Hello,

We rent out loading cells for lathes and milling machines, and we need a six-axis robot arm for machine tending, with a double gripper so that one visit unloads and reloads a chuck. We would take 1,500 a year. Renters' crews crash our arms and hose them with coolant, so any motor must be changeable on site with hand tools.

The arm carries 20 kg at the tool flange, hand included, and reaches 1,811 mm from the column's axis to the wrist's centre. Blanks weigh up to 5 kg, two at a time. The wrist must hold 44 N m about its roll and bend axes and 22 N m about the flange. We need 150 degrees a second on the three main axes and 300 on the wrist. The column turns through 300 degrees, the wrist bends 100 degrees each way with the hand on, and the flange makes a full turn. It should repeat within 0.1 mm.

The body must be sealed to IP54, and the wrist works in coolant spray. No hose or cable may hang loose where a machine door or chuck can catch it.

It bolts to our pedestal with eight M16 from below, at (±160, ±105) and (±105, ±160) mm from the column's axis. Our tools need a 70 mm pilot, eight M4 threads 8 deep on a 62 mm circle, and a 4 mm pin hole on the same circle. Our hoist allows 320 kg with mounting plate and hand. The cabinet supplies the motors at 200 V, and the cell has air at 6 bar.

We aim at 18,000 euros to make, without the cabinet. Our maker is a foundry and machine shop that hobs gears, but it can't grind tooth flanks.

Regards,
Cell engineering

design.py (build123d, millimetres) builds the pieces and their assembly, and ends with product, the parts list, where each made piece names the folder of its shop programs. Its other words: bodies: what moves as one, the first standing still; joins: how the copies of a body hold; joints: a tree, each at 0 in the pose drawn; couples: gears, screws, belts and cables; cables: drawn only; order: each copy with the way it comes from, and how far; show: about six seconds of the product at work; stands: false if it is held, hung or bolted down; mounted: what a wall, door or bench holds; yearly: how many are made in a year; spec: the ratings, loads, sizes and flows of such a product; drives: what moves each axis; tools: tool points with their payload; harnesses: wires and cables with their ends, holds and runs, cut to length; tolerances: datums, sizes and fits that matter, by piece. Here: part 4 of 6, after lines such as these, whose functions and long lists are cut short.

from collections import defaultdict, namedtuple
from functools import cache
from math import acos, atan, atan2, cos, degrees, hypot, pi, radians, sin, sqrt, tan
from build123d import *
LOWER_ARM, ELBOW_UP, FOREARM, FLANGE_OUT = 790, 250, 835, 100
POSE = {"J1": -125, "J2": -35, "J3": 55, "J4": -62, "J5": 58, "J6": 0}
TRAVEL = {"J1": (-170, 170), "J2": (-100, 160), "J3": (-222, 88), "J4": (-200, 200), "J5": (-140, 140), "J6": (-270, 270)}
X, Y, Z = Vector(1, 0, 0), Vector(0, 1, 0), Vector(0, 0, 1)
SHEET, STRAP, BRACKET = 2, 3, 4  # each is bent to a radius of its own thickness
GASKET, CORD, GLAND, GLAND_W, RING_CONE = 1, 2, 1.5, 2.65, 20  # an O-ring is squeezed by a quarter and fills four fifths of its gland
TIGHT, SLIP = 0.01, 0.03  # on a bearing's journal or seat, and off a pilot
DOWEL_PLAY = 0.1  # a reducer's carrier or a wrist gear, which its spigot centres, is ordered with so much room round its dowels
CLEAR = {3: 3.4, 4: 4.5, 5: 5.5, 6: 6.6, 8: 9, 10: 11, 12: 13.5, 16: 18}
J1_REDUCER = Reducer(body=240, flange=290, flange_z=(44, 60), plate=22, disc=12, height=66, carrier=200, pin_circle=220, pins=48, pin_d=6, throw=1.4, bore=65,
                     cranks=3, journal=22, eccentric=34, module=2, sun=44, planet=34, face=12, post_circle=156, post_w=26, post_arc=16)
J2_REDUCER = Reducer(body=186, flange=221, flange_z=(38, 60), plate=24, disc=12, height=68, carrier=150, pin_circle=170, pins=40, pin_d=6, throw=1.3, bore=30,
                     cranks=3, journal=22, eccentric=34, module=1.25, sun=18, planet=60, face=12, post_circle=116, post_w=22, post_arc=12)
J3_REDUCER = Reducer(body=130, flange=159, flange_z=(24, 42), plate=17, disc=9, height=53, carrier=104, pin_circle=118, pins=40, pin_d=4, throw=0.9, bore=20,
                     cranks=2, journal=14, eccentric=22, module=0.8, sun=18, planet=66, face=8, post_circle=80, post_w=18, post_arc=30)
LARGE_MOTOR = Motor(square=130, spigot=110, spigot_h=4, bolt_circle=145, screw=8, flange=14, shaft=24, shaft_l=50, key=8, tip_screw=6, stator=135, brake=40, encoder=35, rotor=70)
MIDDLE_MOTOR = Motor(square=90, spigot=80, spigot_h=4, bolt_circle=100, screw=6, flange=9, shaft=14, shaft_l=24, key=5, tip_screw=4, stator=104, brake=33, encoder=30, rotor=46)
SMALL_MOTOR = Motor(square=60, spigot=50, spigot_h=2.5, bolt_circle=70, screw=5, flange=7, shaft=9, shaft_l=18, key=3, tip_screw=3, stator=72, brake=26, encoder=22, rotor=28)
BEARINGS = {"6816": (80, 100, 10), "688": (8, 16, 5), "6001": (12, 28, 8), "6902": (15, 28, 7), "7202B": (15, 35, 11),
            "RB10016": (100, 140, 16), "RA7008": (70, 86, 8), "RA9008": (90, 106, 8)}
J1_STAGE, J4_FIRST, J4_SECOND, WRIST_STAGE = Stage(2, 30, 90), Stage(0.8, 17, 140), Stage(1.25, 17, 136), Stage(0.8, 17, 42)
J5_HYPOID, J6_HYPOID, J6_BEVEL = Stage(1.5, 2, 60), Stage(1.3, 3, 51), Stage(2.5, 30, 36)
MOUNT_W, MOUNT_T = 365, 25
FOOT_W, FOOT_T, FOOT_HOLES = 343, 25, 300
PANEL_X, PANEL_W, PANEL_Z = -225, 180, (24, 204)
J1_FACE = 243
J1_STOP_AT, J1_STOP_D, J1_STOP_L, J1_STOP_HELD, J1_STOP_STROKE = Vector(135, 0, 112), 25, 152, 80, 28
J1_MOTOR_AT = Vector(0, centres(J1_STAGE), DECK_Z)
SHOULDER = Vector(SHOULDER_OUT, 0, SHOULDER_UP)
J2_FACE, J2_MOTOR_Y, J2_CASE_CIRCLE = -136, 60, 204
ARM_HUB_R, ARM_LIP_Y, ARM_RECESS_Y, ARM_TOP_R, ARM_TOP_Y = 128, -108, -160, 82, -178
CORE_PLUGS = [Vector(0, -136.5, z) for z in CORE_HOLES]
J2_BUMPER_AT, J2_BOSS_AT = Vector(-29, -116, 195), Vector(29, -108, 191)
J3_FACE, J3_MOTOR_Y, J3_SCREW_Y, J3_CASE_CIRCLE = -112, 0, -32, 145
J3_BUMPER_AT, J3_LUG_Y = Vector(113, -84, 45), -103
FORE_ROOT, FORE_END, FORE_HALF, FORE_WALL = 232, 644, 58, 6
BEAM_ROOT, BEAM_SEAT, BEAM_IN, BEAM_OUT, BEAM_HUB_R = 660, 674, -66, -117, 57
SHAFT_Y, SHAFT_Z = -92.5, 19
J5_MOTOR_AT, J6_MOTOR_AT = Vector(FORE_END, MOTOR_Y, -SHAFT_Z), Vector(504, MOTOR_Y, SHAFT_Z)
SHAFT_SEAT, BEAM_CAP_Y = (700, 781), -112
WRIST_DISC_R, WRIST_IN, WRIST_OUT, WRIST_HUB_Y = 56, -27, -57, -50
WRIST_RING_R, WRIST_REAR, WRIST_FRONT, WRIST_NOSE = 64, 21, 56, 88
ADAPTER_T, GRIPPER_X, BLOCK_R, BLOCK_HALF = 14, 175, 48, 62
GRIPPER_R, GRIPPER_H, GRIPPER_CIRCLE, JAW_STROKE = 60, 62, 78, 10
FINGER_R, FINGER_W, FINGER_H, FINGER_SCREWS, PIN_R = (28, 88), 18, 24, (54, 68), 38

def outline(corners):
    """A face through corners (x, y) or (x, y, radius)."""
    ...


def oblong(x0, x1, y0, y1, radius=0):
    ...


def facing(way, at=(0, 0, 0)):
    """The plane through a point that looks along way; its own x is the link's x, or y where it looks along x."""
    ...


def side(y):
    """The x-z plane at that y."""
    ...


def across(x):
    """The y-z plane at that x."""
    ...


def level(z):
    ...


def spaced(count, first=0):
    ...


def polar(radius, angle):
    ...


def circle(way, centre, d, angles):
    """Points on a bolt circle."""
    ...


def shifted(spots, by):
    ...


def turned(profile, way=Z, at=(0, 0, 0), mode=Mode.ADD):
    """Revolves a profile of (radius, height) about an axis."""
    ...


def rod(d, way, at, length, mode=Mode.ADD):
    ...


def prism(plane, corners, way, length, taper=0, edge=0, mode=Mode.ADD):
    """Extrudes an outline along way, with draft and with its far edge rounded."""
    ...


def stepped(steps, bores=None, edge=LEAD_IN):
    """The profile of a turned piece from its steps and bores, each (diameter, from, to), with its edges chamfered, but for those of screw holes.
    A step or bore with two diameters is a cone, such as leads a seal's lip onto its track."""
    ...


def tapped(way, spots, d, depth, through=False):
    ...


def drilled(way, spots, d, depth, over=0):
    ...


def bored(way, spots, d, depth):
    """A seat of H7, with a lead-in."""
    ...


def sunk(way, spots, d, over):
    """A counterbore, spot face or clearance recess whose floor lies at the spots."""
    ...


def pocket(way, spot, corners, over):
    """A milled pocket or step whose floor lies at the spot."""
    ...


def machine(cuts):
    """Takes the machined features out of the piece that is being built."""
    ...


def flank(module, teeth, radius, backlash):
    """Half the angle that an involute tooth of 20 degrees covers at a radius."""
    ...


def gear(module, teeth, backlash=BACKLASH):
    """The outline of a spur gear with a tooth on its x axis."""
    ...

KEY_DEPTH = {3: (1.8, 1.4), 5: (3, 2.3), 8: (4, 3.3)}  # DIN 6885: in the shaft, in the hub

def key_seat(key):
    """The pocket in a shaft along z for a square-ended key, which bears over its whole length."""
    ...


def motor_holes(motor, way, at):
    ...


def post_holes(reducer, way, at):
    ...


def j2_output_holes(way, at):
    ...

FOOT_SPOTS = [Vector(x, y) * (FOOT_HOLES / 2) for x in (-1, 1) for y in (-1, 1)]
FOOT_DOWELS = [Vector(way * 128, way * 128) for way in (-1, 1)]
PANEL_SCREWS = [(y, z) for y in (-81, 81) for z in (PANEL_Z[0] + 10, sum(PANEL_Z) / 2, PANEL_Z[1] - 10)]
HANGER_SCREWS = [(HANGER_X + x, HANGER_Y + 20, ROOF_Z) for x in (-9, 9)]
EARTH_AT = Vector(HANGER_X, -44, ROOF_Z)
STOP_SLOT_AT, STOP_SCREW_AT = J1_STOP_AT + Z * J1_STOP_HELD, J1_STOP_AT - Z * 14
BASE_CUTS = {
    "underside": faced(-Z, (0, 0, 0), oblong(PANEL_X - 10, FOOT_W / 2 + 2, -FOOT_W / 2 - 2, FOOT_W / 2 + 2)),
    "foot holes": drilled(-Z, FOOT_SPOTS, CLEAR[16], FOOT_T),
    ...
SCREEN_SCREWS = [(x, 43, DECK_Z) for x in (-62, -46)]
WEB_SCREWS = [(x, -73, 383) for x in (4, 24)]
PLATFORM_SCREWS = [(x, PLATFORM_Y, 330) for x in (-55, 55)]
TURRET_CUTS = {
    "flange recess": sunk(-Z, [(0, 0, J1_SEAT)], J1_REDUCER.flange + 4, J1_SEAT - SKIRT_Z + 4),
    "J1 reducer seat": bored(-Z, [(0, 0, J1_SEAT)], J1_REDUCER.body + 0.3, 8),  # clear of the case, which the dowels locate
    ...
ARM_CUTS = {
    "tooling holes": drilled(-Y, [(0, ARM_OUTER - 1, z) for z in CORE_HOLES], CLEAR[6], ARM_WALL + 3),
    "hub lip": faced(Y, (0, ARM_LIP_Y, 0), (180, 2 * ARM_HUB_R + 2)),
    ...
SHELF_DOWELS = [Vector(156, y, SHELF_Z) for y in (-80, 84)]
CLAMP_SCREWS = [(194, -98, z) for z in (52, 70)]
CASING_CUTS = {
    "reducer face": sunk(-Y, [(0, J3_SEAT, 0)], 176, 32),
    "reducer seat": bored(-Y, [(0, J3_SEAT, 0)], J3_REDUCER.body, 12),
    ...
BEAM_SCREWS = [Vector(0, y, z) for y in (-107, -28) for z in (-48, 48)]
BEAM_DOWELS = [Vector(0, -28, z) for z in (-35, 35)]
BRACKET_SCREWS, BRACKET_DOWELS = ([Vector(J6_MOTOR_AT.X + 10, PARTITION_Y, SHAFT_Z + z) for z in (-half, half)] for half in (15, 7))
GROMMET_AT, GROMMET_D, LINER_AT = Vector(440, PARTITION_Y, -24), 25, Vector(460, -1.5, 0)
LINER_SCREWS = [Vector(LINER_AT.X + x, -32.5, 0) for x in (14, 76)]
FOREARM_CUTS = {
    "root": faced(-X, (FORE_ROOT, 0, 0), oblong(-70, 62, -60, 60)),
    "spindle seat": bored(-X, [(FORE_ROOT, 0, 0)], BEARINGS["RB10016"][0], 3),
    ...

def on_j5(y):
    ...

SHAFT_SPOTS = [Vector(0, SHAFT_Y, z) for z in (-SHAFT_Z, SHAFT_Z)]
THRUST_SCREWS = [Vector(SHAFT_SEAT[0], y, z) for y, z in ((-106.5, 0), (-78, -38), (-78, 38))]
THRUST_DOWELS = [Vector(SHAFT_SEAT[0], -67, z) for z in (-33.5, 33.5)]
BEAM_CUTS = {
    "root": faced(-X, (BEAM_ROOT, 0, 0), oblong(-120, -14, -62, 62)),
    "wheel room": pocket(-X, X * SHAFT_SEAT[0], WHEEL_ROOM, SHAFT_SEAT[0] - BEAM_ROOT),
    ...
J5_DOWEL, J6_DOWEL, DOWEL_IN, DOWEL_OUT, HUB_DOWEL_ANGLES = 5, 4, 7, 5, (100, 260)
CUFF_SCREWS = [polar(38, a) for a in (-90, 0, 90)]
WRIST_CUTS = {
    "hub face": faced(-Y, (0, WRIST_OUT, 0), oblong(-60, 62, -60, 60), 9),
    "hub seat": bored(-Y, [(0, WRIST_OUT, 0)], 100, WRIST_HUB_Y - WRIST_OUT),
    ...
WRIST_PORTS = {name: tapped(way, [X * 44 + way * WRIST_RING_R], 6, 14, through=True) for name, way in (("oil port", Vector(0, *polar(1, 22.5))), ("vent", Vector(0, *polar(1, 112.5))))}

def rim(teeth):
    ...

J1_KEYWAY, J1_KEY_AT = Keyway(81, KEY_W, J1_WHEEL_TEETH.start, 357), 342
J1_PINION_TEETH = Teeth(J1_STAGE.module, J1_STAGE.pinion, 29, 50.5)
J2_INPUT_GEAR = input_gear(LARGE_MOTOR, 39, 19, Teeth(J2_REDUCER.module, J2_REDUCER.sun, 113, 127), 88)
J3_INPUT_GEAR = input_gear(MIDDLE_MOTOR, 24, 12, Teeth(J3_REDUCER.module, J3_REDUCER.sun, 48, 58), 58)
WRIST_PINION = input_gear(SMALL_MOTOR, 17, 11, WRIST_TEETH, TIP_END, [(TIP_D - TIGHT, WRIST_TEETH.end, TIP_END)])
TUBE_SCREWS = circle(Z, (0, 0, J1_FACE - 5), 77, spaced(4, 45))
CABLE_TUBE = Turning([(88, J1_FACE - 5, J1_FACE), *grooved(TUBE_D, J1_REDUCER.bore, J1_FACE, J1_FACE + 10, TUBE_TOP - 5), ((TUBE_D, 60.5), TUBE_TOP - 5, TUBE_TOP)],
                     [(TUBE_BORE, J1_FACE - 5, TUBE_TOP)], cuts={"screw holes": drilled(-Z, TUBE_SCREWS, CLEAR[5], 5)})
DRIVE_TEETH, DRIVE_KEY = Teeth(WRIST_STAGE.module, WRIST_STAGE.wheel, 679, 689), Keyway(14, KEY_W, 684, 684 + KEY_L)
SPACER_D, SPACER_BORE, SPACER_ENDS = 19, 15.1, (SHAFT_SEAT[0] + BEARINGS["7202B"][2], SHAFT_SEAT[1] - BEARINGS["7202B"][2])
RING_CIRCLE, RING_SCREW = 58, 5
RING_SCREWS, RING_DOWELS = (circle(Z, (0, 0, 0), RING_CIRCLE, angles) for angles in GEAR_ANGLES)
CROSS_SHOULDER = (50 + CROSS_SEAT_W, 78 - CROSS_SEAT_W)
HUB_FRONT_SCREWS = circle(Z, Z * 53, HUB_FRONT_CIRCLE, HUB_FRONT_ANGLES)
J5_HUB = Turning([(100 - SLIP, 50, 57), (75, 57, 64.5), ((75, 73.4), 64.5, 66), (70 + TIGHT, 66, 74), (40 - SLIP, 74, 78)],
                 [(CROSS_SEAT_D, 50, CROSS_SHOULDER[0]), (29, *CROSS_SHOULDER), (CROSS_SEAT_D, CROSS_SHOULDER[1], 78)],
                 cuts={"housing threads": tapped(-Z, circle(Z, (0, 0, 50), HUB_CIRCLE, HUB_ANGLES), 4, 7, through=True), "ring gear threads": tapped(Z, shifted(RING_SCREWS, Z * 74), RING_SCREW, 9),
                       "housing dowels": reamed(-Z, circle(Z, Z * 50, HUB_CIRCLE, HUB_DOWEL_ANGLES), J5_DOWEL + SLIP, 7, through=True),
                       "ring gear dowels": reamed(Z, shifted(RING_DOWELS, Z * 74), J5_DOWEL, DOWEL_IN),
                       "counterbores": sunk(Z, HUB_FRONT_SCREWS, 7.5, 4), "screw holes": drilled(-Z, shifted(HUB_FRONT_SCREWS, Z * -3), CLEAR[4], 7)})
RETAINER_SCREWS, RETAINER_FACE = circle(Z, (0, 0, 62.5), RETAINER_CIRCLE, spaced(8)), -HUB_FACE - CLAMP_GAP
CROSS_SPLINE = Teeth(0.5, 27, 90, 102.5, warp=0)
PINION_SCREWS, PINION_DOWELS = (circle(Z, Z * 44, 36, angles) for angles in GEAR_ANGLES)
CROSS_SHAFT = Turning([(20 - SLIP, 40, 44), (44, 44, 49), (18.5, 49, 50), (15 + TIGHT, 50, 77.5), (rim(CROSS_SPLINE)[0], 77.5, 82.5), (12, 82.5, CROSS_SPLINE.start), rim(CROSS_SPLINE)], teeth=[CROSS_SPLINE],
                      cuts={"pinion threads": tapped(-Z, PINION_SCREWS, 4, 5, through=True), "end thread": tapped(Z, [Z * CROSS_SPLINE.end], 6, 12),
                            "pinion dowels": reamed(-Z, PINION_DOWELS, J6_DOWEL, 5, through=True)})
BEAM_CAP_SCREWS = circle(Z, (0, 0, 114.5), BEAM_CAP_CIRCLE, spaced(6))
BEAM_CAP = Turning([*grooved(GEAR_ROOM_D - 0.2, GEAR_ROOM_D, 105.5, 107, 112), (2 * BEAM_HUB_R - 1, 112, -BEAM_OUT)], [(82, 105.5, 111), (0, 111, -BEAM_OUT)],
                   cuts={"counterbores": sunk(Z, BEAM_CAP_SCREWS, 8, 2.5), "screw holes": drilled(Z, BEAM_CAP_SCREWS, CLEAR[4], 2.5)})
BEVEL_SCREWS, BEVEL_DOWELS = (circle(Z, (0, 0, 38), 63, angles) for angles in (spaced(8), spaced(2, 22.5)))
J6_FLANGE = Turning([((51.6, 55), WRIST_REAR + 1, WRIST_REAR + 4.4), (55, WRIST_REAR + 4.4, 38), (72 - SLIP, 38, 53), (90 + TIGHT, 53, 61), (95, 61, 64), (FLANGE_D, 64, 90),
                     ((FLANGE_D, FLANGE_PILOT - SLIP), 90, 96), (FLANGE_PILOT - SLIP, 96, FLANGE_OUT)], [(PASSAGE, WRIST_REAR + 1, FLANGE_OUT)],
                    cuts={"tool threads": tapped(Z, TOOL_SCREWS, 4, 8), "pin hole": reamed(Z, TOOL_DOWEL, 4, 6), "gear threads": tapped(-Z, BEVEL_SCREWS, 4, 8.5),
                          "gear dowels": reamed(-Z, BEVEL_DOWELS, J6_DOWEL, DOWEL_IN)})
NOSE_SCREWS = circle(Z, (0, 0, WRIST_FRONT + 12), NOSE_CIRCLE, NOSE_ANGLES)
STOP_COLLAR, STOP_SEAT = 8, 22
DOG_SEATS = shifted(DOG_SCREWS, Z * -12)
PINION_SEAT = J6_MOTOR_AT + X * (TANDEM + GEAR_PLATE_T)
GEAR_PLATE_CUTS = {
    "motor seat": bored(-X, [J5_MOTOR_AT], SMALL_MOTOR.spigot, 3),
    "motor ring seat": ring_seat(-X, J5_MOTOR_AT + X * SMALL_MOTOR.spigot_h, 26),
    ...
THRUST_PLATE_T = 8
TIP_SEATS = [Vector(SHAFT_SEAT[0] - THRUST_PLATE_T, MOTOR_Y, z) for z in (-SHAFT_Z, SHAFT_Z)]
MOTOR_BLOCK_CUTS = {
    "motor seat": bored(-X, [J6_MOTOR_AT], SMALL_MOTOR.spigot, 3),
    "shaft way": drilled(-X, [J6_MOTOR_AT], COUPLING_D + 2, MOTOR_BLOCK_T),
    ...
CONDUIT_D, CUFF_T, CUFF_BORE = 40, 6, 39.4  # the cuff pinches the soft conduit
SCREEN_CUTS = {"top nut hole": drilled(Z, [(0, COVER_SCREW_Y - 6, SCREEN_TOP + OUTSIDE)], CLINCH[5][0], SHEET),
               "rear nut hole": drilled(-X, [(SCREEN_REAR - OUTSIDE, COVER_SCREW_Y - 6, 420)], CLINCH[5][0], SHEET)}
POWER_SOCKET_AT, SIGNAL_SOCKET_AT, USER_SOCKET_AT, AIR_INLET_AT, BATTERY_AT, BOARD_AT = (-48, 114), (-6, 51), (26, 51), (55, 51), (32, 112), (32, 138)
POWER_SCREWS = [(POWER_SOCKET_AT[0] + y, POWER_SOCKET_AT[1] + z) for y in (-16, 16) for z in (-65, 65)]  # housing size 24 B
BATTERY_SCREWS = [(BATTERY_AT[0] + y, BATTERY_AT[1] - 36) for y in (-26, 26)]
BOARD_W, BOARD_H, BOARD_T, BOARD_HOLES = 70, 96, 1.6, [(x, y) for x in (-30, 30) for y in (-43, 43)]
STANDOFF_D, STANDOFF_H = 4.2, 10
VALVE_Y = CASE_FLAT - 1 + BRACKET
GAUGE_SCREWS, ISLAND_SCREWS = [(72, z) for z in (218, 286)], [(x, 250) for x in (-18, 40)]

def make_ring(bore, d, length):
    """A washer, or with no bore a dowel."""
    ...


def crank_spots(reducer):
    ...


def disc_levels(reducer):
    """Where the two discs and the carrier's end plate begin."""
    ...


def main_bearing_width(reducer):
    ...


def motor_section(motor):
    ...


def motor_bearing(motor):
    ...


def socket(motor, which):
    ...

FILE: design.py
def make_stator(motor):
    half, (_, seat, width) = motor.square / 2, motor_bearing(motor)
    with BuildPart() as stator:
        prism(level(0), oblong(-half, half, -half, half), -Z, motor.flange)
        rod(motor.bolt_circle + 2.4 * motor.screw, -Z, (0, 0, 0), motor.flange, Mode.INTERSECT)
        prism(level(-motor.flange), motor_section(motor), -Z, motor.stator - motor.flange)
        rod(motor.spigot - SLIP, Z, (0, 0, 0), motor.spigot_h)
        if motor is MIDDLE_MOTOR:
            socket(motor, 0)
        rod(motor.shaft + 4, Z, Z * -1, motor.spigot_h + 1, Mode.SUBTRACT)
        rod(seat, -Z, Z * -1, motor.stator, Mode.SUBTRACT)
        rod(0.8 * motor.square, -Z, Z * (-width - 2), motor.stator - 2 * width - 3, Mode.SUBTRACT)
        machine({"screw holes": drilled(Z, motor_holes(motor, Z, (0, 0, 0)), CLEAR[motor.screw], motor.flange)})
    return stator.part


def make_winding(motor):
    with BuildPart() as winding:
        turned(oblong(motor.rotor / 2 + 0.6, 0.4 * motor.square, motor.flange + 3 - motor.stator, -motor.flange - 4, 2))
    return winding.part


def make_motor_bearing(motor):
    bore, d, width = motor_bearing(motor)
    return make_ring(bore + 0.05, d, width)


def rotor_cuts(motor):
    return {"end thread": tapped(Z, [Z * motor.shaft_l], motor.tip_screw, 3 * motor.tip_screw)}


def make_rotor(motor):
    """Keyed shaft, magnet drum, brake disc and code disc."""
    journal, brake, code = motor_bearing(motor)[0], -motor.stator - motor.brake / 2, -motor.stator - motor.brake - 6
    steps = [(motor.rotor, code - 1, code), (motor.shaft, code, brake - 2), (motor.rotor, brake - 2, brake + 2), (journal, brake + 2, motor.flange + 0.1 - motor.stator),
             (journal + 4, motor.flange + 0.1 - motor.stator, 2 * motor.flange - motor.stator), (motor.rotor, 2 * motor.flange - motor.stator, -2 * motor.flange),
             (journal + 4, -2 * motor.flange, -motor.flange - 1.1), (journal, -motor.flange - 1.1, 5), (motor.shaft - 0.02, 5, motor.shaft_l)]
    with BuildPart() as rotor:
        turned(stepped(steps, edge=0.3))
        half, top = motor.key / 2 - 0.02, motor.shaft / 2 + KEY_DEPTH[motor.key][1] - 0.3
        prism(across(top), oblong(-half, half, 6.2, motor.shaft_l - motor.tip_screw - 0.3, half - 0.1), -X, motor.key / 2 + 1)
        machine(rotor_cuts(motor))
    return rotor.part


def make_brake(motor):
    with BuildPart() as brake:
        prism(level(-motor.stator), motor_section(motor), -Z, motor.brake)
        if motor is LARGE_MOTOR:
            socket(motor, 0)
        if motor is not SMALL_MOTOR:
            socket(motor, 1)
        rod(motor.shaft + 5, -Z, Z * -motor.stator, motor.brake, Mode.SUBTRACT)
        rod(motor.rotor + 2, Z, Z * (-motor.stator - motor.brake / 2 - 2.2), 4.4, Mode.SUBTRACT)
    return brake.part


def make_encoder(motor):
    front, radius = -motor.stator - motor.brake, motor.rotor / 2 + 11
    with BuildPart() as cap:
        turned([(radius - 3, front), (radius, front), (radius - 1, front - motor.encoder, 3), (0, front - motor.encoder), (0, front - 10), (radius - 3, front - 10)])
        if motor is SMALL_MOTOR:
            socket(motor, 0)
            socket(motor, 1)
    return cap.part


# ================================================================ bought: wrist gear sets, cut and lapped to order by a gear maker
HYPOID_R, HYPOID_ROOT = 7.3, 5.5
PINION_TAIL = DRIVE_TEETH.start + 0.5  # sunk in the drive wheel, so that the end screw clamps wheel, bearings and spacer against the shoulder
HYPOID_CUTS = {"key seat": key_seat(DRIVE_KEY), "end thread": tapped(-Z, [Z * PINION_TAIL], 5, 11)}
BEVEL_PLAY = 0.3  # the lapped bevel teeth are drawn with flat facets, and so much thinner


def face_teeth(count, inner, outer, top, way):
    """The slanted tooth gaps of a hypoid ring. Ring and pinion are drawn to their pitch faces"""
    gaps = [level(top) * outline([polar(inner, a), polar(outer, a + 9), polar(outer, a + 9 + 180 / count), polar(inner, a + 180 / count)]) for a in spaced(count)]
    extrude(gaps, 1.8, dir=way, mode=Mode.SUBTRACT)


def make_j5_hypoid_ring():
    top = -SHAFT_Y - HYPOID_R - 0.2
    with BuildPart() as ring:
        turned([(20, 74), (37.5, 74), (37.5, 78), (45, 78), (45, top), (36, top), (34, 79), (20, 79)])
        face_teeth(J5_HYPOID.wheel, 34.5, 46, top, -Z)
        machine({"screw holes": drilled(Z, shifted(RING_SCREWS, Z * 79), CLEAR[RING_SCREW], 5),
                 "dowel holes": bored(-Z, shifted(RING_DOWELS, Z * 74), J5_DOWEL + DOWEL_PLAY, 5)})
    return ring.part


def make_j6_hypoid_ring():
    top = -SHAFT_Y + HYPOID_R + 0.2
    with BuildPart() as ring:
        turned([(0, 78), (10.4, 78), (11, 80), (11, 101.2), (24, 101.2), (24, top), (33, top), (33, 107), (10, 107), (10, 103), (0, 103)])
        face_teeth(J6_HYPOID.wheel, 23, 34, top, Z)
        rod(rim(CROSS_SPLINE)[0] + SLIP, Z, Z * 78, CROSS_SPLINE.start + 0.5 - 78, Mode.SUBTRACT)
        extrude(level(CROSS_SPLINE.start) * gear(CROSS_SPLINE.module, CROSS_SPLINE.count), 20, dir=Z, mode=Mode.SUBTRACT)
    return ring.part


def make_hypoid_pinion(start, end):
    """In one piece with its shaft. Two opposed angular contact bearings take its thrust: 2 kN at J5's rated load and 4 kN at its peak.
    Both go on from the tail, with the spacer between them, so that nothing has to pass over the teeth."""
    (rear, front), (bore, _, width) = SHAFT_SEAT, BEARINGS["7202B"]
    with BuildPart() as pinion:
        turned(stepped([(DRIVE_KEY.bore + 3 * TIGHT, PINION_TAIL, rear + 0.5), (bore + TIGHT, rear + 0.5, rear + width + 3), (bore - 0.4, rear + width + 3, front - width - 3),
                        (bore + TIGHT, front - width - 3, front), (SPACER_D, front, front + 3), ((SPACER_D, 12), front + 3, front + 9), (12, front + 9, start)]))
        ridges = [corner for z in range(start, end, 4) for corner in ((HYPOID_ROOT, z), (HYPOID_R, z + 1), (HYPOID_R, z + 2.2), (HYPOID_ROOT, z + 3.2))]
        turned([(0, start), *ridges, (0, ridges[-1][1])])
        machine(HYPOID_CUTS)
    return pinion.part


def bevel_teeth(teeth, mate, share=0.83):
    """Straight bevel teeth whose cone has its apex at the origin; they reach in to that share of the cone distance."""
    module, cone = J6_BEVEL.module, atan(teeth / mate)
    virtual = teeth / cos(cone)
    right = []
    for height in (-1.5 * module, -0.6 * module, 0, 0.5 * module, module):
        radius = module * virtual / 2 + height
        rise, wide = polar(radius, flank(module, virtual, radius, BEVEL_PLAY))
        rise -= module * virtual / 2
        right.append(Vector(module * teeth / 2 + rise * cos(cone), wide, module * mate / 2 - rise * sin(cone)))
    heel = right + [Vector(p.X, -p.Y, p.Z) for p in right[::-1]]
    tooth = Solid.make_loft([Wire.make_polygon(heel), Wire.make_polygon([p * share for p in heel])], ruled=True)
    add([tooth.rotate(Axis.Z, angle) for angle in spaced(teeth, 180 / teeth if teeth < mate else 0)])


def make_bevel_pinion():
    with BuildPart() as pinion:
        turned([(10, 39), (29.1, 39), (35.1, 47), (33, 48.8), (22.5, 48.8), (22.5, 44), (10, 44)])
        bevel_teeth(J6_BEVEL.pinion, J6_BEVEL.wheel)
        machine({"screw holes": drilled(Z, PINION_SCREWS, CLEAR[4], 5), "dowel holes": bored(Z, PINION_DOWELS, J6_DOWEL + DOWEL_PLAY, 5)})
    return pinion.part


def make_bevel_gear():
    with BuildPart() as wheel:
        turned([(27.6, 33), (35.6, 33), (43, 39.9), (41.5, 41.7), (41.5, 49), (47.3, 50), (47.3, 53), (36, 53), (36, 38), (27.6, 38)])
        bevel_teeth(J6_BEVEL.wheel, J6_BEVEL.pinion)
        machine({"screw holes": drilled(Z, BEVEL_SCREWS, CLEAR[4], 5), "dowel holes": bored(Z, BEVEL_DOWELS, J6_DOWEL + DOWEL_PLAY, 5)})
    return wheel.part


# ================================================================ bought: grippers, valves and sockets
JAW_FLOOR, JAW_TOP, GRIPPER_SEAT = 44, GRIPPER_H + 3, 38
SWITCH_R, SWITCH_L, SWITCH_GAP, SWITCH_PITCH = 54, 10, 1, 1  # IEC 60947-5-2: M8x1, which senses steel at 2 mm
SWITCH_SPOTS = circle(Z, Z * (JAW_FLOOR - SWITCH_GAP - SWITCH_L), 2 * SWITCH_R, (120, 240))
GRIPPER_PORTS = [Vector(*polar(1, angle), 0) for angle in (36, 84, -36, -84)]  # a pair on each side; the plugs that come in the spare pair aren't drawn
GRIPPER_CUTS = {"counterbores": sunk(Z, circle(Z, Z * GRIPPER_SEAT, GRIPPER_CIRCLE, spaced(3, 60)), 11, 30),
                "screw holes": drilled(Z, circle(Z, Z * GRIPPER_SEAT, GRIPPER_CIRCLE, spaced(3, 60)), CLEAR[6], GRIPPER_SEAT),
                "switch seats": sunk(-Z, SWITCH_SPOTS, 13, 8), "switch holes": drilled(-Z, SWITCH_SPOTS, 8, SWITCH_L + SWITCH_GAP),
                "star seats": bored(Z, circle(Z, Z * GRIPPER_H, 104, spaced(3, 80)), 8, 10),
                **{f"port seat {k}": sunk(way, [way * (GRIPPER_R - 2) + Z * 40], 12, 3) for k, way in enumerate(GRIPPER_PORTS)},
                **{f"port {k}": tapped(way, [way * (GRIPPER_R - 2) + Z * 40], 5, 6) for k, way in enumerate(GRIPPER_PORTS)}}
JAW_CUTS = {"finger threads": tapped(Z, [(x, 0, JAW_TOP) for x in FINGER_SCREWS], 6, 10),
            "switch cam": pocket(-Z, Z * (JAW_FLOOR + 5), oblong(SWITCH_R + JAW_STROKE - 4, 80, -7, 7), 5)}


def jaw_section(play=0):
    right = [(12 + play, JAW_FLOOR - play), (12 + play, 53 + play), (8 + play, 53 + play), (8 + play, JAW_TOP)]
    return right + [(-y, z) for y, z in right[::-1]]


def make_gripper_body():
    with BuildPart() as body:
        turned([(0, -3), (30 - SLIP, -3), (30 - SLIP, 0), (BLOCK_R, 0), (BLOCK_R, 26), (GRIPPER_R, 30), (GRIPPER_R, GRIPPER_H - 2), (GRIPPER_R - 2, GRIPPER_H), (0, GRIPPER_H)])
        turned([(0, 3), (32, 3), (32, 23), (14, 23), (14, 58), (0, 58)], mode=Mode.SUBTRACT)
        for angle in spaced(3):
            prism(Plane(Rot(0, 0, angle) * across(6).location), jaw_section(0.05), Vector(polar(1, angle)), GRIPPER_R, mode=Mode.SUBTRACT)
        machine(GRIPPER_CUTS)
    return body.part


def make_gripper_jaw():
    with BuildPart() as jaw:
        prism(across(6 + JAW_STROKE + 2), jaw_section(), X, 56)
        machine(JAW_CUTS)
    return jaw.part


def make_pressure_star():
    """Seats a blank in the chuck. It slides on three sprung guide pins, which are pressed into the gripper; all is drawn as one rigid piece"""
    with BuildPart() as star:
        with BuildSketch(level(JAW_TOP + FINGER_H + 20)):
            Circle(14)
            with PolarLocations(42, 3, 80):
                RectangleRounded(84, 12, 3)
        extrude(amount=4)
        for spot in GRIPPER_CUTS["star seats"].spots:
            rod(8, Z, spot - Z * 10, FINGER_H + 34)
    return star.part


def make_jaw_switch():
    """Looks up at the underside of a steel jaw. It stays on while a blank stops the jaws; if they close on nothing, the jaw's cam recess comes over it and it drops out."""
    with BuildPart() as switch:
        turned(stepped([(8, -SWITCH_L, 0), (11, 0, 4), (8, 4, 12)], edge=0.4))
    return switch.part


def make_hose_bush():
    with BuildPart() as bush:
        turned(stepped([(22.5, -12, 0), (28, 0, 4)], [(12.5, -12, 4)]))
    return bush.part


def make_check_valve():
    """A banjo on the gripper's port that lets air in freely and throttles it on its way out; its push-in fitting looks toward +x."""
    with BuildPart() as valve:
        turned(stepped([(5, -5, 0), (11, 0, 24)], edge=0.4))
        prism(level(3), oblong(-8, 24, -10, 10, 3), Z, 16)
        rod(9, X, (24, 0, 11), 8)
    return valve.part


GAUGE_CUTS = {"threads": tapped(-Y, [(x, VALVE_Y, z) for x, z in GAUGE_SCREWS], 5, 10)}
ISLAND_CUTS = {"threads": tapped(-Y, [(x, VALVE_Y, z) for x, z in ISLAND_SCREWS], 5, 10)}
ISLAND_PORTS = [Vector(-42, VALVE_Y + 14, z) for z in (224, 243, 262, 281)]
ISLAND_INPUTS = [Vector(24, VALVE_Y + y, 306) for y in (9, 27)]
ISLAND_SOCKET, GAUGE_INLET = Vector(20, VALVE_Y + 26, 196), Vector(74, VALVE_Y + 26, 188)


def make_gauge_block():
    with BuildPart() as block:
        prism(side(VALVE_Y), oblong(60, 106, 203, 313, 3), Y, 38, edge=1.5)
        for z in (236, 275):
            turned([(0, 0), (17, 0), (17, 6), (15, 6), (14.5, 4), (0, 4)], Y, (83, VALVE_Y + 38, z))
            dial = facing(Y, (83, VALVE_Y + 42, z))
            with BuildSketch(dial), PolarLocations(12, 11, 135, 270, endpoint=True):
                Rectangle(3, 0.8)
            extrude(amount=-0.4, mode=Mode.SUBTRACT)
            prism(dial, [(-1.2, 4), (-0.4, -10), (0.4, -10), (1.2, 4)], Y, 1)
        rod(14, Z, GAUGE_INLET, 16)
        machine(GAUGE_CUTS)
    return block.part


def make_valve_island():
    with BuildPart() as island:
        prism(side(VALVE_Y), oblong(-32, 60, 208, 297, 3), Y, 26)
        prism(side(VALVE_Y), oblong(2, 38, 205, 214, 2), Y, 38)
        rod(14, Z, ISLAND_SOCKET, 10)
        prism(side(VALVE_Y), oblong(30, 58, 294, 315, 2), Y, 36)
        for mouth in ISLAND_INPUTS:
            rod(10, X, mouth, 7)
        for port in ISLAND_PORTS:
            prism(side(VALVE_Y + 26), oblong(-26, 54, port.Z - 8, port.Z + 8, 2), Y, 18, edge=1.5)
            rod(10, X, port, 11)
        machine(ISLAND_CUTS)
    return island.part


def make_bulkhead(thread, d, outside, inside):
    """A panel socket or air union: its collar lies on z = 0, and its thread runs in through the sheet."""
    with BuildPart() as fitting:
        turned(stepped([(thread, -inside, 0), (d, 0, 4), (thread, 4, outside)]))
    return fitting.part


def make_lock_nut(thread):
    with BuildPart() as nut:
        with BuildSketch():
            RegularPolygon((thread + 4) / 2, 6, major_radius=False)
            Circle(thread / 2, mode=Mode.SUBTRACT)
        extrude(amount=4)
    return nut.part


def make_power_socket():
    y, z = POWER_SOCKET_AT
    with BuildPart() as housing:
        prism(across(PANEL_X - SHEET), oblong(y - 21.5, y + 21.5, z - 70, z + 70, 4), -X, 4)
        prism(across(PANEL_X + 8), oblong(y - 17, y + 17, z - 56, z + 56, 3), -X, 38)
        prism(across(PANEL_X - 18), oblong(y - 14, y + 14, z - 52, z + 52, 2), -X, 14, mode=Mode.SUBTRACT)
        machine({"screw holes": drilled(X, [(PANEL_X - SHEET, *at) for at in POWER_SCREWS], CLEAR[4], 4)})
    return housing.part


BATTERY_CUTS = {"threads": tapped(X, [(PANEL_X - SHEET, *at) for at in BATTERY_SCREWS], 4, 8)}


def make_battery_box():
    y, z = BATTERY_AT
    with BuildPart() as box:
        prism(across(PANEL_X - SHEET), oblong(y - 37, y + 37, z - 44, z + 38, 6), -X, 66)
        prism(across(PANEL_X - SHEET - 66), oblong(y - 39, y + 39, z - 46, z + 40, 8), -X, 8, edge=3)
        machine(BATTERY_CUTS)
    return box.part


# ================================================================ where each copy sits, and the order of assembly
PLACES, BODIES, JOINTS, JOINS, COUPLES, DRIVES = defaultdict(list), defaultdict(list, base=[]), [], [], [], []
ORIGIN = Vector()


class Link:

    def __init__(self, name, frame):
        self.name, self.frame = name, frame

    def point(self, at):
        return [round(v, 4) for v in (self.frame * Pos(Vector(at))).position]

    def heading(self, way):
        return [round(v, 6) for v in (self.frame * Pos(Vector(way))).position - self.frame.position]

    def within(self, way=Z, at=ORIGIN, spin=0):
        """The same body, seen from a frame whose z looks along way."""
        return Link(self.name, self.frame * facing(way, at).location * Rot(0, 0, spin))

    def put(self, piece, way=Z, at=ORIGIN, spin=0):
        PLACES[piece].append(self.within(way, at, spin).frame)
        BODIES[self.name].append(f"{piece}-{len(PLACES[piece])}")
        return BODIES[self.name][-1]

    def joint(self, name, body, way=Z, at=ORIGIN, kind="hinge", **more):
        JOINTS.append({"name": name, "type": kind, "on": self.name, "moves": body, "at": self.point(at), "axis": self.heading(way), **more})
        return Link(body, self.frame)

    def axis(self, name, body, way, origin, bearing):
        """One of the six axes; its bearing lies that far along it from the next link's origin."""
        self.joint(name, body, way, origin + way * bearing, range=[end - POSE[name] for end in TRAVEL[name]])
        return Link(body, self.frame * Pos(origin) * Rot(*(way * POSE[name])))

    def spindle(self, name, way=Z, at=ORIGIN):
        return self.joint(name, name, way, at)

    def step(self, copies, way, travel=60):
        return {"put": [copies] if isinstance(copies, str) else list(copies), "from": self.heading(way), "travel": travel}

    def screws(self, d, length, way, spots, head="Cap"):
        return self.step([self.put(f"{head} screw M{d}x{length}", way, spot) for spot in spots], way, length + 2)

    def plugs(self, cut):
        return self.step([self.put("Sealing plug", cut.way, spot) for spot in cut.spots], cut.way, 12)

    def o_ring(self, *cuts, width=GLAND_W):
        """The rings of these glands, grooves or seats, which open the same way."""
        return self.step([self.put(f"O-ring {cut.size - 2 * width:g}x{CORD}", cut.way, cut.spots[0] + cut.way * (GLAND / 2)) for cut in cuts], cuts[0].way, 30)

    def spigot_ring(self, step, way, travel):
        """The ring in a turned groove."""
        d, start, end = step
        return self.step(self.put(f"O-ring {d:g}x{CORD}", Z, Z * ((start + end) / 2)), way, travel)

    def pressed(self, piece, into, way, spots, comes=None, travel=30):
        names = [self.put(piece, way, spot) for spot in spots]
        JOINS.extend([name, into, "press"] for name in names)
        return self.step(names, comes or way, travel)

    def dowels(self, cut, into):
        """The wrist's dowels, pressed to the depth of their holes."""
        return self.pressed(f"Dowel {cut.size}x{cut.depth + DOWEL_OUT}", into, cut.way, shifted(cut.spots, cut.way * -cut.depth))


def group(name, first, *steps):
    return {"group": name, "steps": [{"put": [first] if isinstance(first, str) else list(first)}, *steps]}


def bearing(size, way, at, housing, shaft, journal=None, seat=None):
    """Both rings. The inner is pressed on its journal first; the outer is a push fit that a cap or an opposed bearing holds.
    Where the bearing goes into its seat first, the outer is pressed and the journal is the push fit."""
    outer, inner = housing.put(f"Bearing {size} outer", way, at), Link(shaft.name, housing.frame).put(f"Bearing {size} inner", way, at)
    JOINS.append([outer, seat, "press"] if seat else [inner, journal, "press"])
    return [outer, inner]


def stop_steps(link, size, way, at):
    post, buffer = link.put(f"{size} stop", way, at), link.put(f"{size} buffer", way, at)
    JOINS.append([buffer, post, "glue"])
    return [link.step(post, way), link.step(buffer, way), link.screws(10, 45, way, [at + way * STOP_SEAT])]


def couple(follows, drive, ratio, follower, driver, **more):
    COUPLES.append({"follows": follows, "drive": drive, "ratio": ratio, "between": [follower, driver], **more})


def meshing(spin, teeth, mate, toward):
    """The spin at which a gear of mate teeth, lying in that direction, meshes with one at the spin given."""
    return toward + 180 + 180 / mate - (spin - toward) * teeth / mate


def sun_spin(reducer):
    return meshing(0, reducer.planet, reducer.sun, 180)


def reduction(reducer):
    """Turns of the input against the case for one turn of the joint."""
    return 1 + reducer.pins * reducer.planet / reducer.sun


def fit_reducer(axis, reducer, case, carrier, sense):
    """case and carrier: their bodies, seen from the output face. sense: 1 if the case turns with the joint, -1 if the carrier does."""
    first, second, end_plate = disc_levels(reducer)
    seat = Link(case.name, carrier.frame)
    parts = [case.put(f"{axis} reducer case"), carrier.put(f"{axis} reducer carrier"), seat.put(f"{axis} reducer seal", Z, Z * 5.5)]
    parts += [seat.put(f"{axis} main bearing", Z, Z * z) for z in (reducer.plate - main_bearing_width(reducer), end_plate)]
    turn = sense * POSE[axis] * reducer.pins
    throw = Vector(polar(reducer.throw, 90 + turn))
    for k, spot in enumerate(crank_spots(reducer), 1):
        crank = carrier.spindle(f"{axis} crank {k}", Z, spot + Z * reducer.plate)
        parts.append(crank.put(f"{axis} crank", Z, spot, turn))
        couple(crank.name, axis, sense * reducer.pins, parts[-1], parts[sense < 0], unit=True)
    for k, (way, z, flip) in enumerate(((1, first, Z), (-1, second + reducer.disc, -Z)), 1):
        wheel = crank.spindle(f"{axis} disc {k}", Z, spot + throw * way + Z * z)
        parts.append(wheel.put(f"{axis} cycloid disc", flip, throw * way + Z * z))
        couple(wheel.name, crank.name, -1, parts[-1], f"{axis} crank-{reducer.cranks}", unit=True)
    return parts, sun_spin(reducer) - turn * reducer.planet / reducer.sun


def fit_motor(axis, size, motor, seat, spin):
    """seat: the carrying body, seen from the flange with z along the shaft. Gives the parts, stator and rotor first, and the rotor's body."""
    rotor = seat.spindle(f"{axis} rotor", Z, Z * -motor.flange).within(spin=spin)
    parts = [seat.put(f"{size} motor stator"), rotor.put(f"{size} motor rotor"), *[seat.put(f"{size} motor {part}") for part in ("winding", "brake", "encoder")]]
    parts += [seat.put(f"{size} motor bearing", Z, Z * z) for z in (-motor.flange - 1, -motor.stator)]
    DRIVES.append({"joint": axis, "by": parts[:2], "brake": True, **RATINGS[axis]})
    return parts, rotor


def motor_screws(seat, motor, length):
    return seat.screws(motor.screw, length, -Z, motor_holes(motor, Z, Z * -motor.flange))


# At the joint, in N m: the motor's torque (12, 4 or 1.2 rated; three times that at peak) x ratio x 0.78 on the main axes and 0.7 to 0.9 in the wrist,
# and no more than the reducer is rated for or, in J5 and J6, than the hypoid sets take: the controller limits the current to that.
# Ratios: 114, 134, 148, 66, 74 and 50.
RATINGS = {"J1": {"rated": 1060, "peak": 2900, "speed": 195}, "J2": {"rated": 1225, "peak": 3060, "speed": 175}, "J3": {"rated": 412, "peak": 1030, "speed": 180},
           "J4": {"rated": 71, "peak": 200, "speed": 360}, "J5": {"rated": 62, "peak": 95, "speed": 360}, "J6": {"rated": 30, "peak": 45, "speed": 550}}

base = Link("base", Pos(0, 0, MOUNT_T) * Rot(0, 0, 180 - POSE["J1"]))
turret = base.axis("J1", "turret", Z, ORIGIN, J1_FACE + 30)
arm = turret.axis("J2", "lower arm", Y, SHOULDER, J2_FACE + 30)
elbow = arm.axis("J3", "elbow", Y, Z * LOWER_ARM, J3_FACE + 25)
fore = elbow.axis("J4", "forearm", X, Z * ELBOW_UP, 206)
wrist = fore.axis("J5", "wrist", Y, X * FOREARM, BEAM_IN - 4)
hand = wrist.axis("J6", "hand", X, ORIGIN, WRIST_FRONT)


def base_steps(turret_unit):
    """The base hangs in a turning stand while the reducer is screwed to it from within.
    The earth stud is started here; the harness's lug goes under its washer later, through the panel's opening."""
    return [{"put": [base.put("Mounting plate", Z, Z * -MOUNT_T)]}, base.pressed("Dowel 12x30", "Mounting plate-1", Z, shifted(FOOT_DOWELS, Z * -17)),
            group("base", base.put("Base"), base.step(base.put("J1 stop", Z, J1_STOP_AT), Z, 140), base.screws(8, 30, -Z, [STOP_SCREW_AT]),
                  base.o_ring(BASE_CUTS["inner groove"], BASE_CUTS["outer groove"]),
                  turret_unit, base.step("@turret", Z, 80), {**base.screws(12, 45, -Z, BASE_CUTS["reducer screw seats"].spots), "travel": 280},
                  base.step(base.put("Cable hanger"), -Z, 230), base.screws(6, 12, -Z, shifted(HANGER_SCREWS, Z * -BRACKET)),
                  base.step(base.put("Toothed washer", -Z, EARTH_AT - Z), -Z, 14), base.step(base.put("Earth stud", -Z, EARTH_AT - Z * 1.7), -Z, 14)),
            base.step("@base", Z, 100),
            *[sideways(base, step, Z * 55, spot) for spot in FOOT_SPOTS
              for step in (base.step(base.put("Washer M16", Z, spot + Z * FOOT_T), Z), base.screws(16, 50, Z, [spot + Z * (FOOT_T + 3)]))]]


def panel_steps():
    """The panel is held off the base while the harness is connected to it."""
    outside, board = PANEL_X - SHEET, base.within(X, (PANEL_X + STANDOFF_H, *BOARD_AT))
    bulkheads = (("Signal socket", SIGNAL_SOCKET_AT, 20), ("Tool socket", USER_SOCKET_AT, 16), ("Air union", AIR_INLET_AT, 14))
    return [
        group("connector panel", base.put("Connector panel"), base.pressed("Clinch nut M4", "Connector panel-1", X, [(PANEL_X, *at) for at in POWER_SCREWS]),
              board.pressed("Standoff", "Connector panel-1", Z, shifted(BOARD_HOLES, Z * (-STANDOFF_H - SHEET)), -Z),
              base.step([base.put("Power socket"), base.put("Battery box"), *[base.put(name, -X, (outside, *at)) for name, at, _ in bulkheads]], -X),
              base.step([base.put(f"Lock nut M{thread}", X, (PANEL_X, *at)) for _, at, thread in bulkheads], X),
              base.screws(4, 8, -X, [(outside - 4, *at) for at in POWER_SCREWS]), base.screws(4, 8, X, [(PANEL_X, *at) for at in BATTERY_SCREWS], "Button"),
              board.step(board.put("Encoder board"), Z), board.screws(3, 8, Z, shifted(BOARD_HOLES, Z * BOARD_T))),
        base.step(base.put("Panel gasket"), -X), base.step("@connector panel", -X), base.screws(5, 10, -X, [(outside, *at) for at in PANEL_SCREWS], "Button")]

def j1_steps():
    face = Z * J1_FACE
    reducer, spin = fit_reducer("J1", J1_REDUCER, turret.within(Z, face), base.within(Z, face), 1)
    centre = base.spindle("J1 centre gear", Z, Z * 304).within(spin=spin)
    sun = centre.put("J1 centre gear")
    couple(centre.name, "J1 crank 1", -J1_REDUCER.planet / J1_REDUCER.sun, sun, "J1 crank-1")
    seat = turret.within(-Z, J1_MOTOR_AT)
    motor, rotor = fit_motor("J1", "Large", LARGE_MOTOR, seat, -meshing(spin - POSE["J1"], J1_STAGE.wheel, J1_STAGE.pinion, 90))
    couple(rotor.name, centre.name, J1_STAGE.wheel / J1_STAGE.pinion * reduction(J1_REDUCER) / (reduction(J1_REDUCER) - 1), "J1 pinion-1", "J1 wheel-1")
    turret_unit = group(
        "turret", turret.put("Turret"), turret.pressed("J1 oil seal", "Turret-1", -Z, [Z * 380], travel=110), turret.o_ring(TURRET_CUTS["J1 reducer gland"]),
        group("J1 reducer", reducer + [base.put("J1 centre bearing", Z, Z * 299)], group("cable tube", base.put("Cable tube"), base.spigot_ring(CABLE_TUBE.steps[2], Z, 140)),
              base.step("@cable tube", -Z, 160), base.screws(5, 12, -Z, TUBE_SCREWS),
              group("centre gear", sun, centre.pressed("Parallel key", sun, Z, [(J1_KEYWAY.bore / 2, 0, J1_KEY_AT)], X), centre.pressed("J1 wheel", sun, Z, [ORIGIN], travel=40),
                    turret.step(bearing("6816", Z, Z * J1_KEYWAY.end, turret, centre, sun), Z)), base.step("@centre gear", Z, 120),
              turret.pressed("Dowel 8x20", reducer[0], Z, shifted(TURRET_CUTS["dowel holes"].spots, Z * -10))),
        base.step("@J1 reducer", -Z, 160), turret.screws(10, 45, Z, TURRET_CUTS["case screw seats"].spots), turret.screws(10, 30, -Z, shifted(TURRET_CUTS["case threads"].spots, Z * -16)),
        turret.step(turret.put("Stop dog"), -Z), turret.screws(12, 35, -Z, DOG_SEATS), turret.screws(6, 12, -Y, WEB_SCREWS), turret.screws(8, 16, Y, PLATFORM_SCREWS))
    return [
        *base_steps(turret_unit), base.pressed("Tube liner", "Cable tube-1", Z, [ORIGIN], travel=170), turret.pressed("Deck grommet", "Turret-1", Z, [ORIGIN], travel=20),
        group("motor screen", turret.put("Motor screen"),
              *[turret.pressed("Clinch nut M5", "Motor screen-1", -cut.way, shifted(cut.spots, cut.way * -SHEET)) for cut in SCREEN_CUTS.values()]),
        turret.step("@motor screen", -X, 160), turret.screws(6, 12, Z, shifted(SCREEN_SCREWS, Z * SHEET)),
        group("J1 motor", motor, seat.step(rotor.put("J1 pinion"), Z), seat.step(rotor.put("End washer 32", Z, Z * J1_PINION_TEETH.end), Z),
              rotor.screws(6, 16, Z, [Z * (J1_PINION_TEETH.end + 3)])),
        turret.o_ring(TURRET_CUTS["J1 motor gland"]), seat.step("@J1 motor", -Z, 80), motor_screws(seat, LARGE_MOTOR, 30),
        turret.plugs(TURRET_CUTS["J1 grease port"]), turret.plugs(TURRET_CUTS["J1 grease outlet"]), turret.plugs(TURRET_CUTS["J2 grease port"])]


def j2_steps():
    reducer, spin = fit_reducer("J2", J2_REDUCER, turret.within(Y, SHOULDER + Y * J2_FACE), arm.within(Y, Y * J2_FACE), -1)
    seat = turret.within(-Y, SHOULDER + Y * J2_MOTOR_Y, 180)
    motor, rotor = fit_motor("J2", "Large", LARGE_MOTOR, seat, 180 - spin - POSE["J2"])
    couple(rotor.name, "J2", -reduction(J2_REDUCER), "J2 input gear-1", "J2 crank-1")
    return [
        turret.o_ring(TURRET_CUTS["J2 reducer gland"]), turret.step(reducer, -Y), turret.screws(8, 40, -Y, shifted(TURRET_CUTS["J2 reducer threads"].spots, Y * -22)),
        group("lower arm", arm.put("Lower arm"), *stop_steps(arm, "J2", Y, J2_BUMPER_AT),
              arm.pressed("Core plug", "Lower arm-1", Y, CORE_PLUGS), arm.plugs(ARM_CUTS["grease port and jacking thread"]), arm.plugs(ARM_CUTS["J3 grease ports"]),
              *[arm.pressed("Dowel 12x30", "Lower arm-1", Y, shifted(cut.spots, Y * -cut.depth)) for cut in (ARM_CUTS["J2 dowels"], ARM_CUTS["J3 dowels"])],
              arm.o_ring(ARM_CUTS["J2 ring seat"], width=CORD), arm.o_ring(ARM_CUTS["J3 carrier groove"])),
        arm.step("@lower arm", -Y, 100), arm.step([arm.put("Washer M10", -Y, spot) for spot in j2_output_holes(Y, Y * ARM_RECESS_Y)], -Y),
        arm.screws(10, 40, -Y, j2_output_holes(Y, Y * (ARM_RECESS_Y - 2))),
        group("J2 motor", motor, seat.step(rotor.put("J2 input gear"), Z), {**rotor.screws(6, 50, Z, [Z * J2_INPUT_GEAR.bores[1][2]]), "travel": 100}),
        turret.o_ring(TURRET_CUTS["J2 motor gland"]), seat.step("@J2 motor", -Z, 140), motor_screws(seat, LARGE_MOTOR, 30)]


def j3_steps():
    reducer, spin = fit_reducer("J3", J3_REDUCER, elbow.within(Y, Y * J3_FACE), arm.within(Y, (0, J3_FACE, LOWER_ARM)), 1)
    seat = elbow.within(-Y, Y * J3_MOTOR_Y)
    motor, rotor = fit_motor("J3", "Middle", MIDDLE_MOTOR, seat, POSE["J3"] - spin)
    couple(rotor.name, "J3", reduction(J3_REDUCER), "J3 input gear-1", "J3 crank-1")
    return [
        arm.step(reducer, Y), arm.screws(10, 75, Y, post_holes(J3_REDUCER, Y, (0, J3_FACE + J3_REDUCER.height, LOWER_ARM))),
        group("elbow casing", elbow.put("Elbow casing"), *stop_steps(elbow, "Small", -Y, J3_BUMPER_AT),
              elbow.pressed("Dowel 8x20", "Elbow casing-1", Z, shifted(SHELF_DOWELS, Z * -10)),
              elbow.step(elbow.put("Elbow bracket"), -Y), elbow.screws(6, 12, -Y, shifted(CLAMP_SCREWS, Y * -STRAP)),
              elbow.plugs(CASING_CUTS["grease outlet"]), elbow.o_ring(CASING_CUTS["reducer gland"])),
        elbow.step("@elbow casing", Y, 100), elbow.screws(6, 55, Y, CASING_CUTS["case screw seats"].spots),
        group("J3 motor", motor, seat.step(rotor.put("J3 input gear"), Z), rotor.screws(4, 45, Z, [Z * J3_INPUT_GEAR.bores[1][2]])),
        elbow.o_ring(CASING_CUTS["motor gland"]), seat.step("@J3 motor", -Z, 80), motor_screws(seat, MIDDLE_MOTOR, 20)]


def sideways(link, step, *moves):
    """The same step along several straight moves, from its place outward."""
    return {"put": step["put"], "path": [link.heading(move) for move in moves]}


def pinion_motor(axis, seat, spin):
    """A small motor with its pinion, built aside and screwed on."""
    motor, rotor = fit_motor(axis, "Small", SMALL_MOTOR, seat, spin)
    return [group(f"{axis} motor", motor, seat.step(rotor.put("Wrist pinion"), Z), rotor.screws(3, 40, Z, [Z * WRIST_PINION.bores[1][2]])),
            seat.step(f"@{axis} motor", -Z, 55), motor_screws(seat, SMALL_MOTOR, 16)]


def wrist_unit():
    """Housing, flange and both hypoid drives in the beam, with the J5 motor on its gear plate."""
    cross = wrist.spindle("J6 cross shaft", -Y, Y * WRIST_OUT).within(-Y)
    couple(cross.name, "J6", -J6_BEVEL.wheel / J6_BEVEL.pinion, "Bevel pinion-1", "Bevel gear-1")
    hub, flange, nose, beam = wrist.within(-Y), hand.within(X), wrist.within(X), fore.within(-Y, on_j5(0))
    steps = [
        beam.step(bearing("RA7008", Z, Z * -BEAM_IN, beam, wrist, "J5 hub-1"), -Z),
        fore.o_ring(BEAM_CUTS["retainer gland"]), beam.step(beam.put("J5 retainer"), -Z), beam.screws(4, 12, -Z, RETAINER_SCREWS),
        beam.pressed("Wrist oil seal", "J5 retainer-1", Z, [Z * 58], -Z),
        group("wrist housing", wrist.put("Wrist housing"), wrist.dowels(WRIST_CUTS["hub dowels"], "Wrist housing-1"),
              nose.pressed("J6 rear oil seal", "Wrist housing-1", Z, [Z * (WRIST_REAR + 2)], travel=50),
              group("J5 hub", hub.put("J5 hub"), hub.dowels(J5_HUB.cuts["ring gear dowels"], "J5 hub-1"),
                    group("cross shaft", cross.put("Cross shaft"), cross.dowels(CROSS_SHAFT.cuts["pinion dowels"], "Cross shaft-1"),
                          cross.step(cross.put("Bevel pinion"), -Z), cross.screws(4, 10, -Z, shifted(PINION_SCREWS, Z * -5)),
                          hub.step(bearing("7202B", Z, Z * 50, hub, cross, "Cross shaft-1"), Z), cross.step(cross.put("Cross spacer"), Z)),
                    hub.step("@cross shaft", -Z, 80), hub.step(bearing("7202B", Z, Z * CROSS_SHOULDER[1], hub, cross, "Cross shaft-1"), Z)),
              hub.step("@J5 hub", Z), wrist.screws(4, 25, Y, WRIST_CUTS["hub screw seats"].spots), hub.screws(4, 10, Z, HUB_FRONT_SCREWS),
              group("flange", flange.put("J6 flange"), flange.dowels(J6_FLANGE.cuts["gear dowels"], "J6 flange-1"),
                    nose.step(bearing("RA9008", Z, Z * 53, nose, hand, "J6 flange-1"), -Z),
                    flange.step(flange.put("Bevel gear"), -Z), flange.screws(4, 12, -Z, shifted(BEVEL_SCREWS, Z * -5))),
              nose.step("@flange", Z), nose.step(nose.put("Wrist nose"), Z), nose.screws(4, 20, Z, NOSE_SCREWS),
              nose.pressed("Wrist oil seal", "Wrist nose-1", -Z, [Z * WRIST_NOSE], Z),
              *[wrist.screws(6, 6, port.way, shifted(port.spots, port.way * -0.3), "Set") for port in WRIST_PORTS.values()],
              wrist.step(wrist.put("Conduit cuff"), -X), wrist.screws(4, 12, -X, [(WRIST_REAR - CUFF_T, *at) for at in CUFF_SCREWS])),
        beam.step("@wrist housing", -Z, 80), hub.step(hub.put("J5 hypoid ring"), Z), hub.screws(RING_SCREW, 12, Z, shifted(RING_SCREWS, Z * 79)),
        cross.step(cross.put("J6 hypoid ring"), Z), cross.step(cross.put("End washer 17", Z, Z * 103), Z), cross.screws(6, 12, Z, [Z * 106], "Button")]
    spins, shafts = {}, []
    for axis, spot, motor_at, tip in zip(("J5", "J6"), SHAFT_SPOTS, (J5_MOTOR_AT, J6_MOTOR_AT), TIP_SEATS):
        rear, front = spot + X * SHAFT_SEAT[0], spot + X * (SHAFT_SEAT[1] - BEARINGS["7202B"][2])
        shaft = fore.spindle(f"{axis} drive shaft", X, front + X * 5).within(X, spot)
        name = shaft.put(f"{axis} hypoid pinion")
        shafts += [fore.step(bearing("688", X, tip, fore, Link(f"{axis} rotor", fore.frame), seat="Thrust plate-1"), -X),
                   group(shaft.name, name, fore.step(bearing("7202B", X, front, fore, shaft, name), -X, 110), shaft.step(shaft.put("Pinion spacer"), -Z, 100),
                         fore.step(bearing("7202B", X, rear, fore, shaft, name), -X), shaft.pressed("Parallel key", name, Z, [(DRIVE_KEY.bore / 2, 0, DRIVE_KEY.start)], X)),
                   fore.step(f"@{shaft.name}", X), shaft.pressed("Drive wheel", name, Z, [ORIGIN], -Z),
                   shaft.step(shaft.put("End washer 20", -Z, Z * DRIVE_TEETH.start), -Z), shaft.screws(5, 12, -Z, [Z * (DRIVE_TEETH.start - 3)])]
        spins[axis] = meshing(0, WRIST_STAGE.wheel, WRIST_STAGE.pinion, degrees(atan2(motor_at.Z - spot.Z, motor_at.Y - spot.Y)))
    couple("J5 drive shaft", "J5", J5_HYPOID.wheel / J5_HYPOID.pinion, "J5 hypoid pinion-1", "J5 hypoid ring-1", unit=True)
    couple("J6 drive shaft", cross.name, J6_HYPOID.wheel / J6_HYPOID.pinion, "J6 hypoid pinion-1", "J6 hypoid ring-1", unit=True)
    couple("J5 rotor", "J5 drive shaft", -WRIST_STAGE.wheel / WRIST_STAGE.pinion, "Wrist pinion-1", "Drive wheel-1")
    couple("J6 rotor", "J6 drive shaft", -WRIST_STAGE.wheel / WRIST_STAGE.pinion, "J6 pinion shaft-1", "Drive wheel-2")
    pinion, keeper = Link("J6 rotor", fore.frame).within(X, J6_MOTOR_AT, spins["J6"]), GEAR_PLATE_CUTS["keeper thread"].spots[0]
    steps += [fore.pressed("Dowel 6x16", "Wrist beam-1", -X, shifted(THRUST_DOWELS, X * 8), travel=60),
              group("drive shafts", fore.put("Thrust plate"), *shafts), fore.step("@drive shafts", -X, 180), fore.screws(5, 20, -X, shifted(THRUST_SCREWS, X * -THRUST_PLATE_T)),
              group("beam cap", beam.put("Beam cap"), beam.spigot_ring(BEAM_CAP.steps[1], -Z, 10)),
              beam.step("@beam cap", Z), beam.screws(4, 10, Z, BEAM_CAP_SCREWS, "Button"), fore.plugs(BEAM_CUTS["oil port"]),
              group("gear plate", fore.put("Gear plate"), fore.pressed("Dowel 6x28", "Gear plate-1", X, shifted(BEAM_DOWELS, X * (FORE_END - 6))),
                    group("J6 pinion", pinion.put("J6 pinion shaft"), fore.step(bearing("6902", -X, PINION_SEAT, fore, pinion, "J6 pinion shaft-1"), -X, 140)),
                    fore.step("@J6 pinion", X, 140), fore.step(fore.put("End washer 18", X, keeper), X), fore.screws(6, 12, X, [keeper + X * 1.6], "Button"),
                    fore.pressed("Pinion shaft oil seal", "Gear plate-1", X, GEAR_PLATE_CUTS["seal seat"].spots, -X, 130), fore.o_ring(GEAR_PLATE_CUTS["motor ring seat"], width=CORD)),
              fore.step("@gear plate", -X), fore.screws(4, 16, -X, GEAR_PLATE_CUTS["counterbores"].spots), *pinion_motor("J5", fore.within(X, J5_MOTOR_AT), spins["J5"])]
    return group("wrist unit", fore.put("Wrist beam"), *steps), spins["J6"]


def forearm_unit():
    """The J6 pinion shaft slides into the coupling as the wrist unit goes on; the coupling's front hub is then clamped through the side window."""
    unit, spin = wrist_unit()
    seat = fore.within(X, J6_MOTOR_AT)
    motor, rotor = fit_motor("J6", "Small", SMALL_MOTOR, seat, spin)
    DRIVES[-1]["with"] = "J5"
    JOINS.extend([["Grommet-1", "Forearm-1", "snap"], ["Coupling-1", motor[1], "clamp"], ["Coupling-1", "J6 pinion shaft-1", "clamp"]])
    return group(
        "forearm", fore.put("Forearm"), fore.step(fore.put("Grommet", -Y, GROMMET_AT + Y * 3.5), -Y, 100),
        sideways(fore, fore.step(fore.put("Conduit liner", X, LINER_AT), X), Y * -LINER_AT.Y, X * 210), {**fore.screws(4, 10, -Y, LINER_SCREWS, "Button"), "travel": 100},
        fore.pressed("Dowel 4x8", "Forearm-1", -Y, shifted(BRACKET_DOWELS, Y * 5.5), travel=100),
        group("J6 motor", motor, seat.step(rotor.put("Coupling"), Z), seat.step(fore.put("Motor block"), Z), motor_screws(seat, SMALL_MOTOR, 16)),
        sideways(fore, fore.step("@J6 motor", X), Y * -2.7, X * 14, Y * 2, X * 290), {**fore.screws(5, 50, -Y, MOTOR_BLOCK_CUTS["counterbores"].spots), "travel": 100},
        unit, fore.step("@wrist unit", X, 160),
        sideways(fore, fore.screws(6, 45, X, shifted(BEAM_SCREWS[:2], X * BEAM_SEAT)), X * 47, Y * -40), fore.screws(6, 45, X, shifted(BEAM_SCREWS[2:], X * BEAM_SEAT)),
        fore.plugs(FOREARM_CUTS["test port"]), fore.screws(6, 6, Z, shifted(FOREARM_CUTS["equipment threads"].spots, Z * -0.3), "Set"),
        fore.o_ring(FOREARM_CUTS["inner groove"], FOREARM_CUTS["outer groove"]))
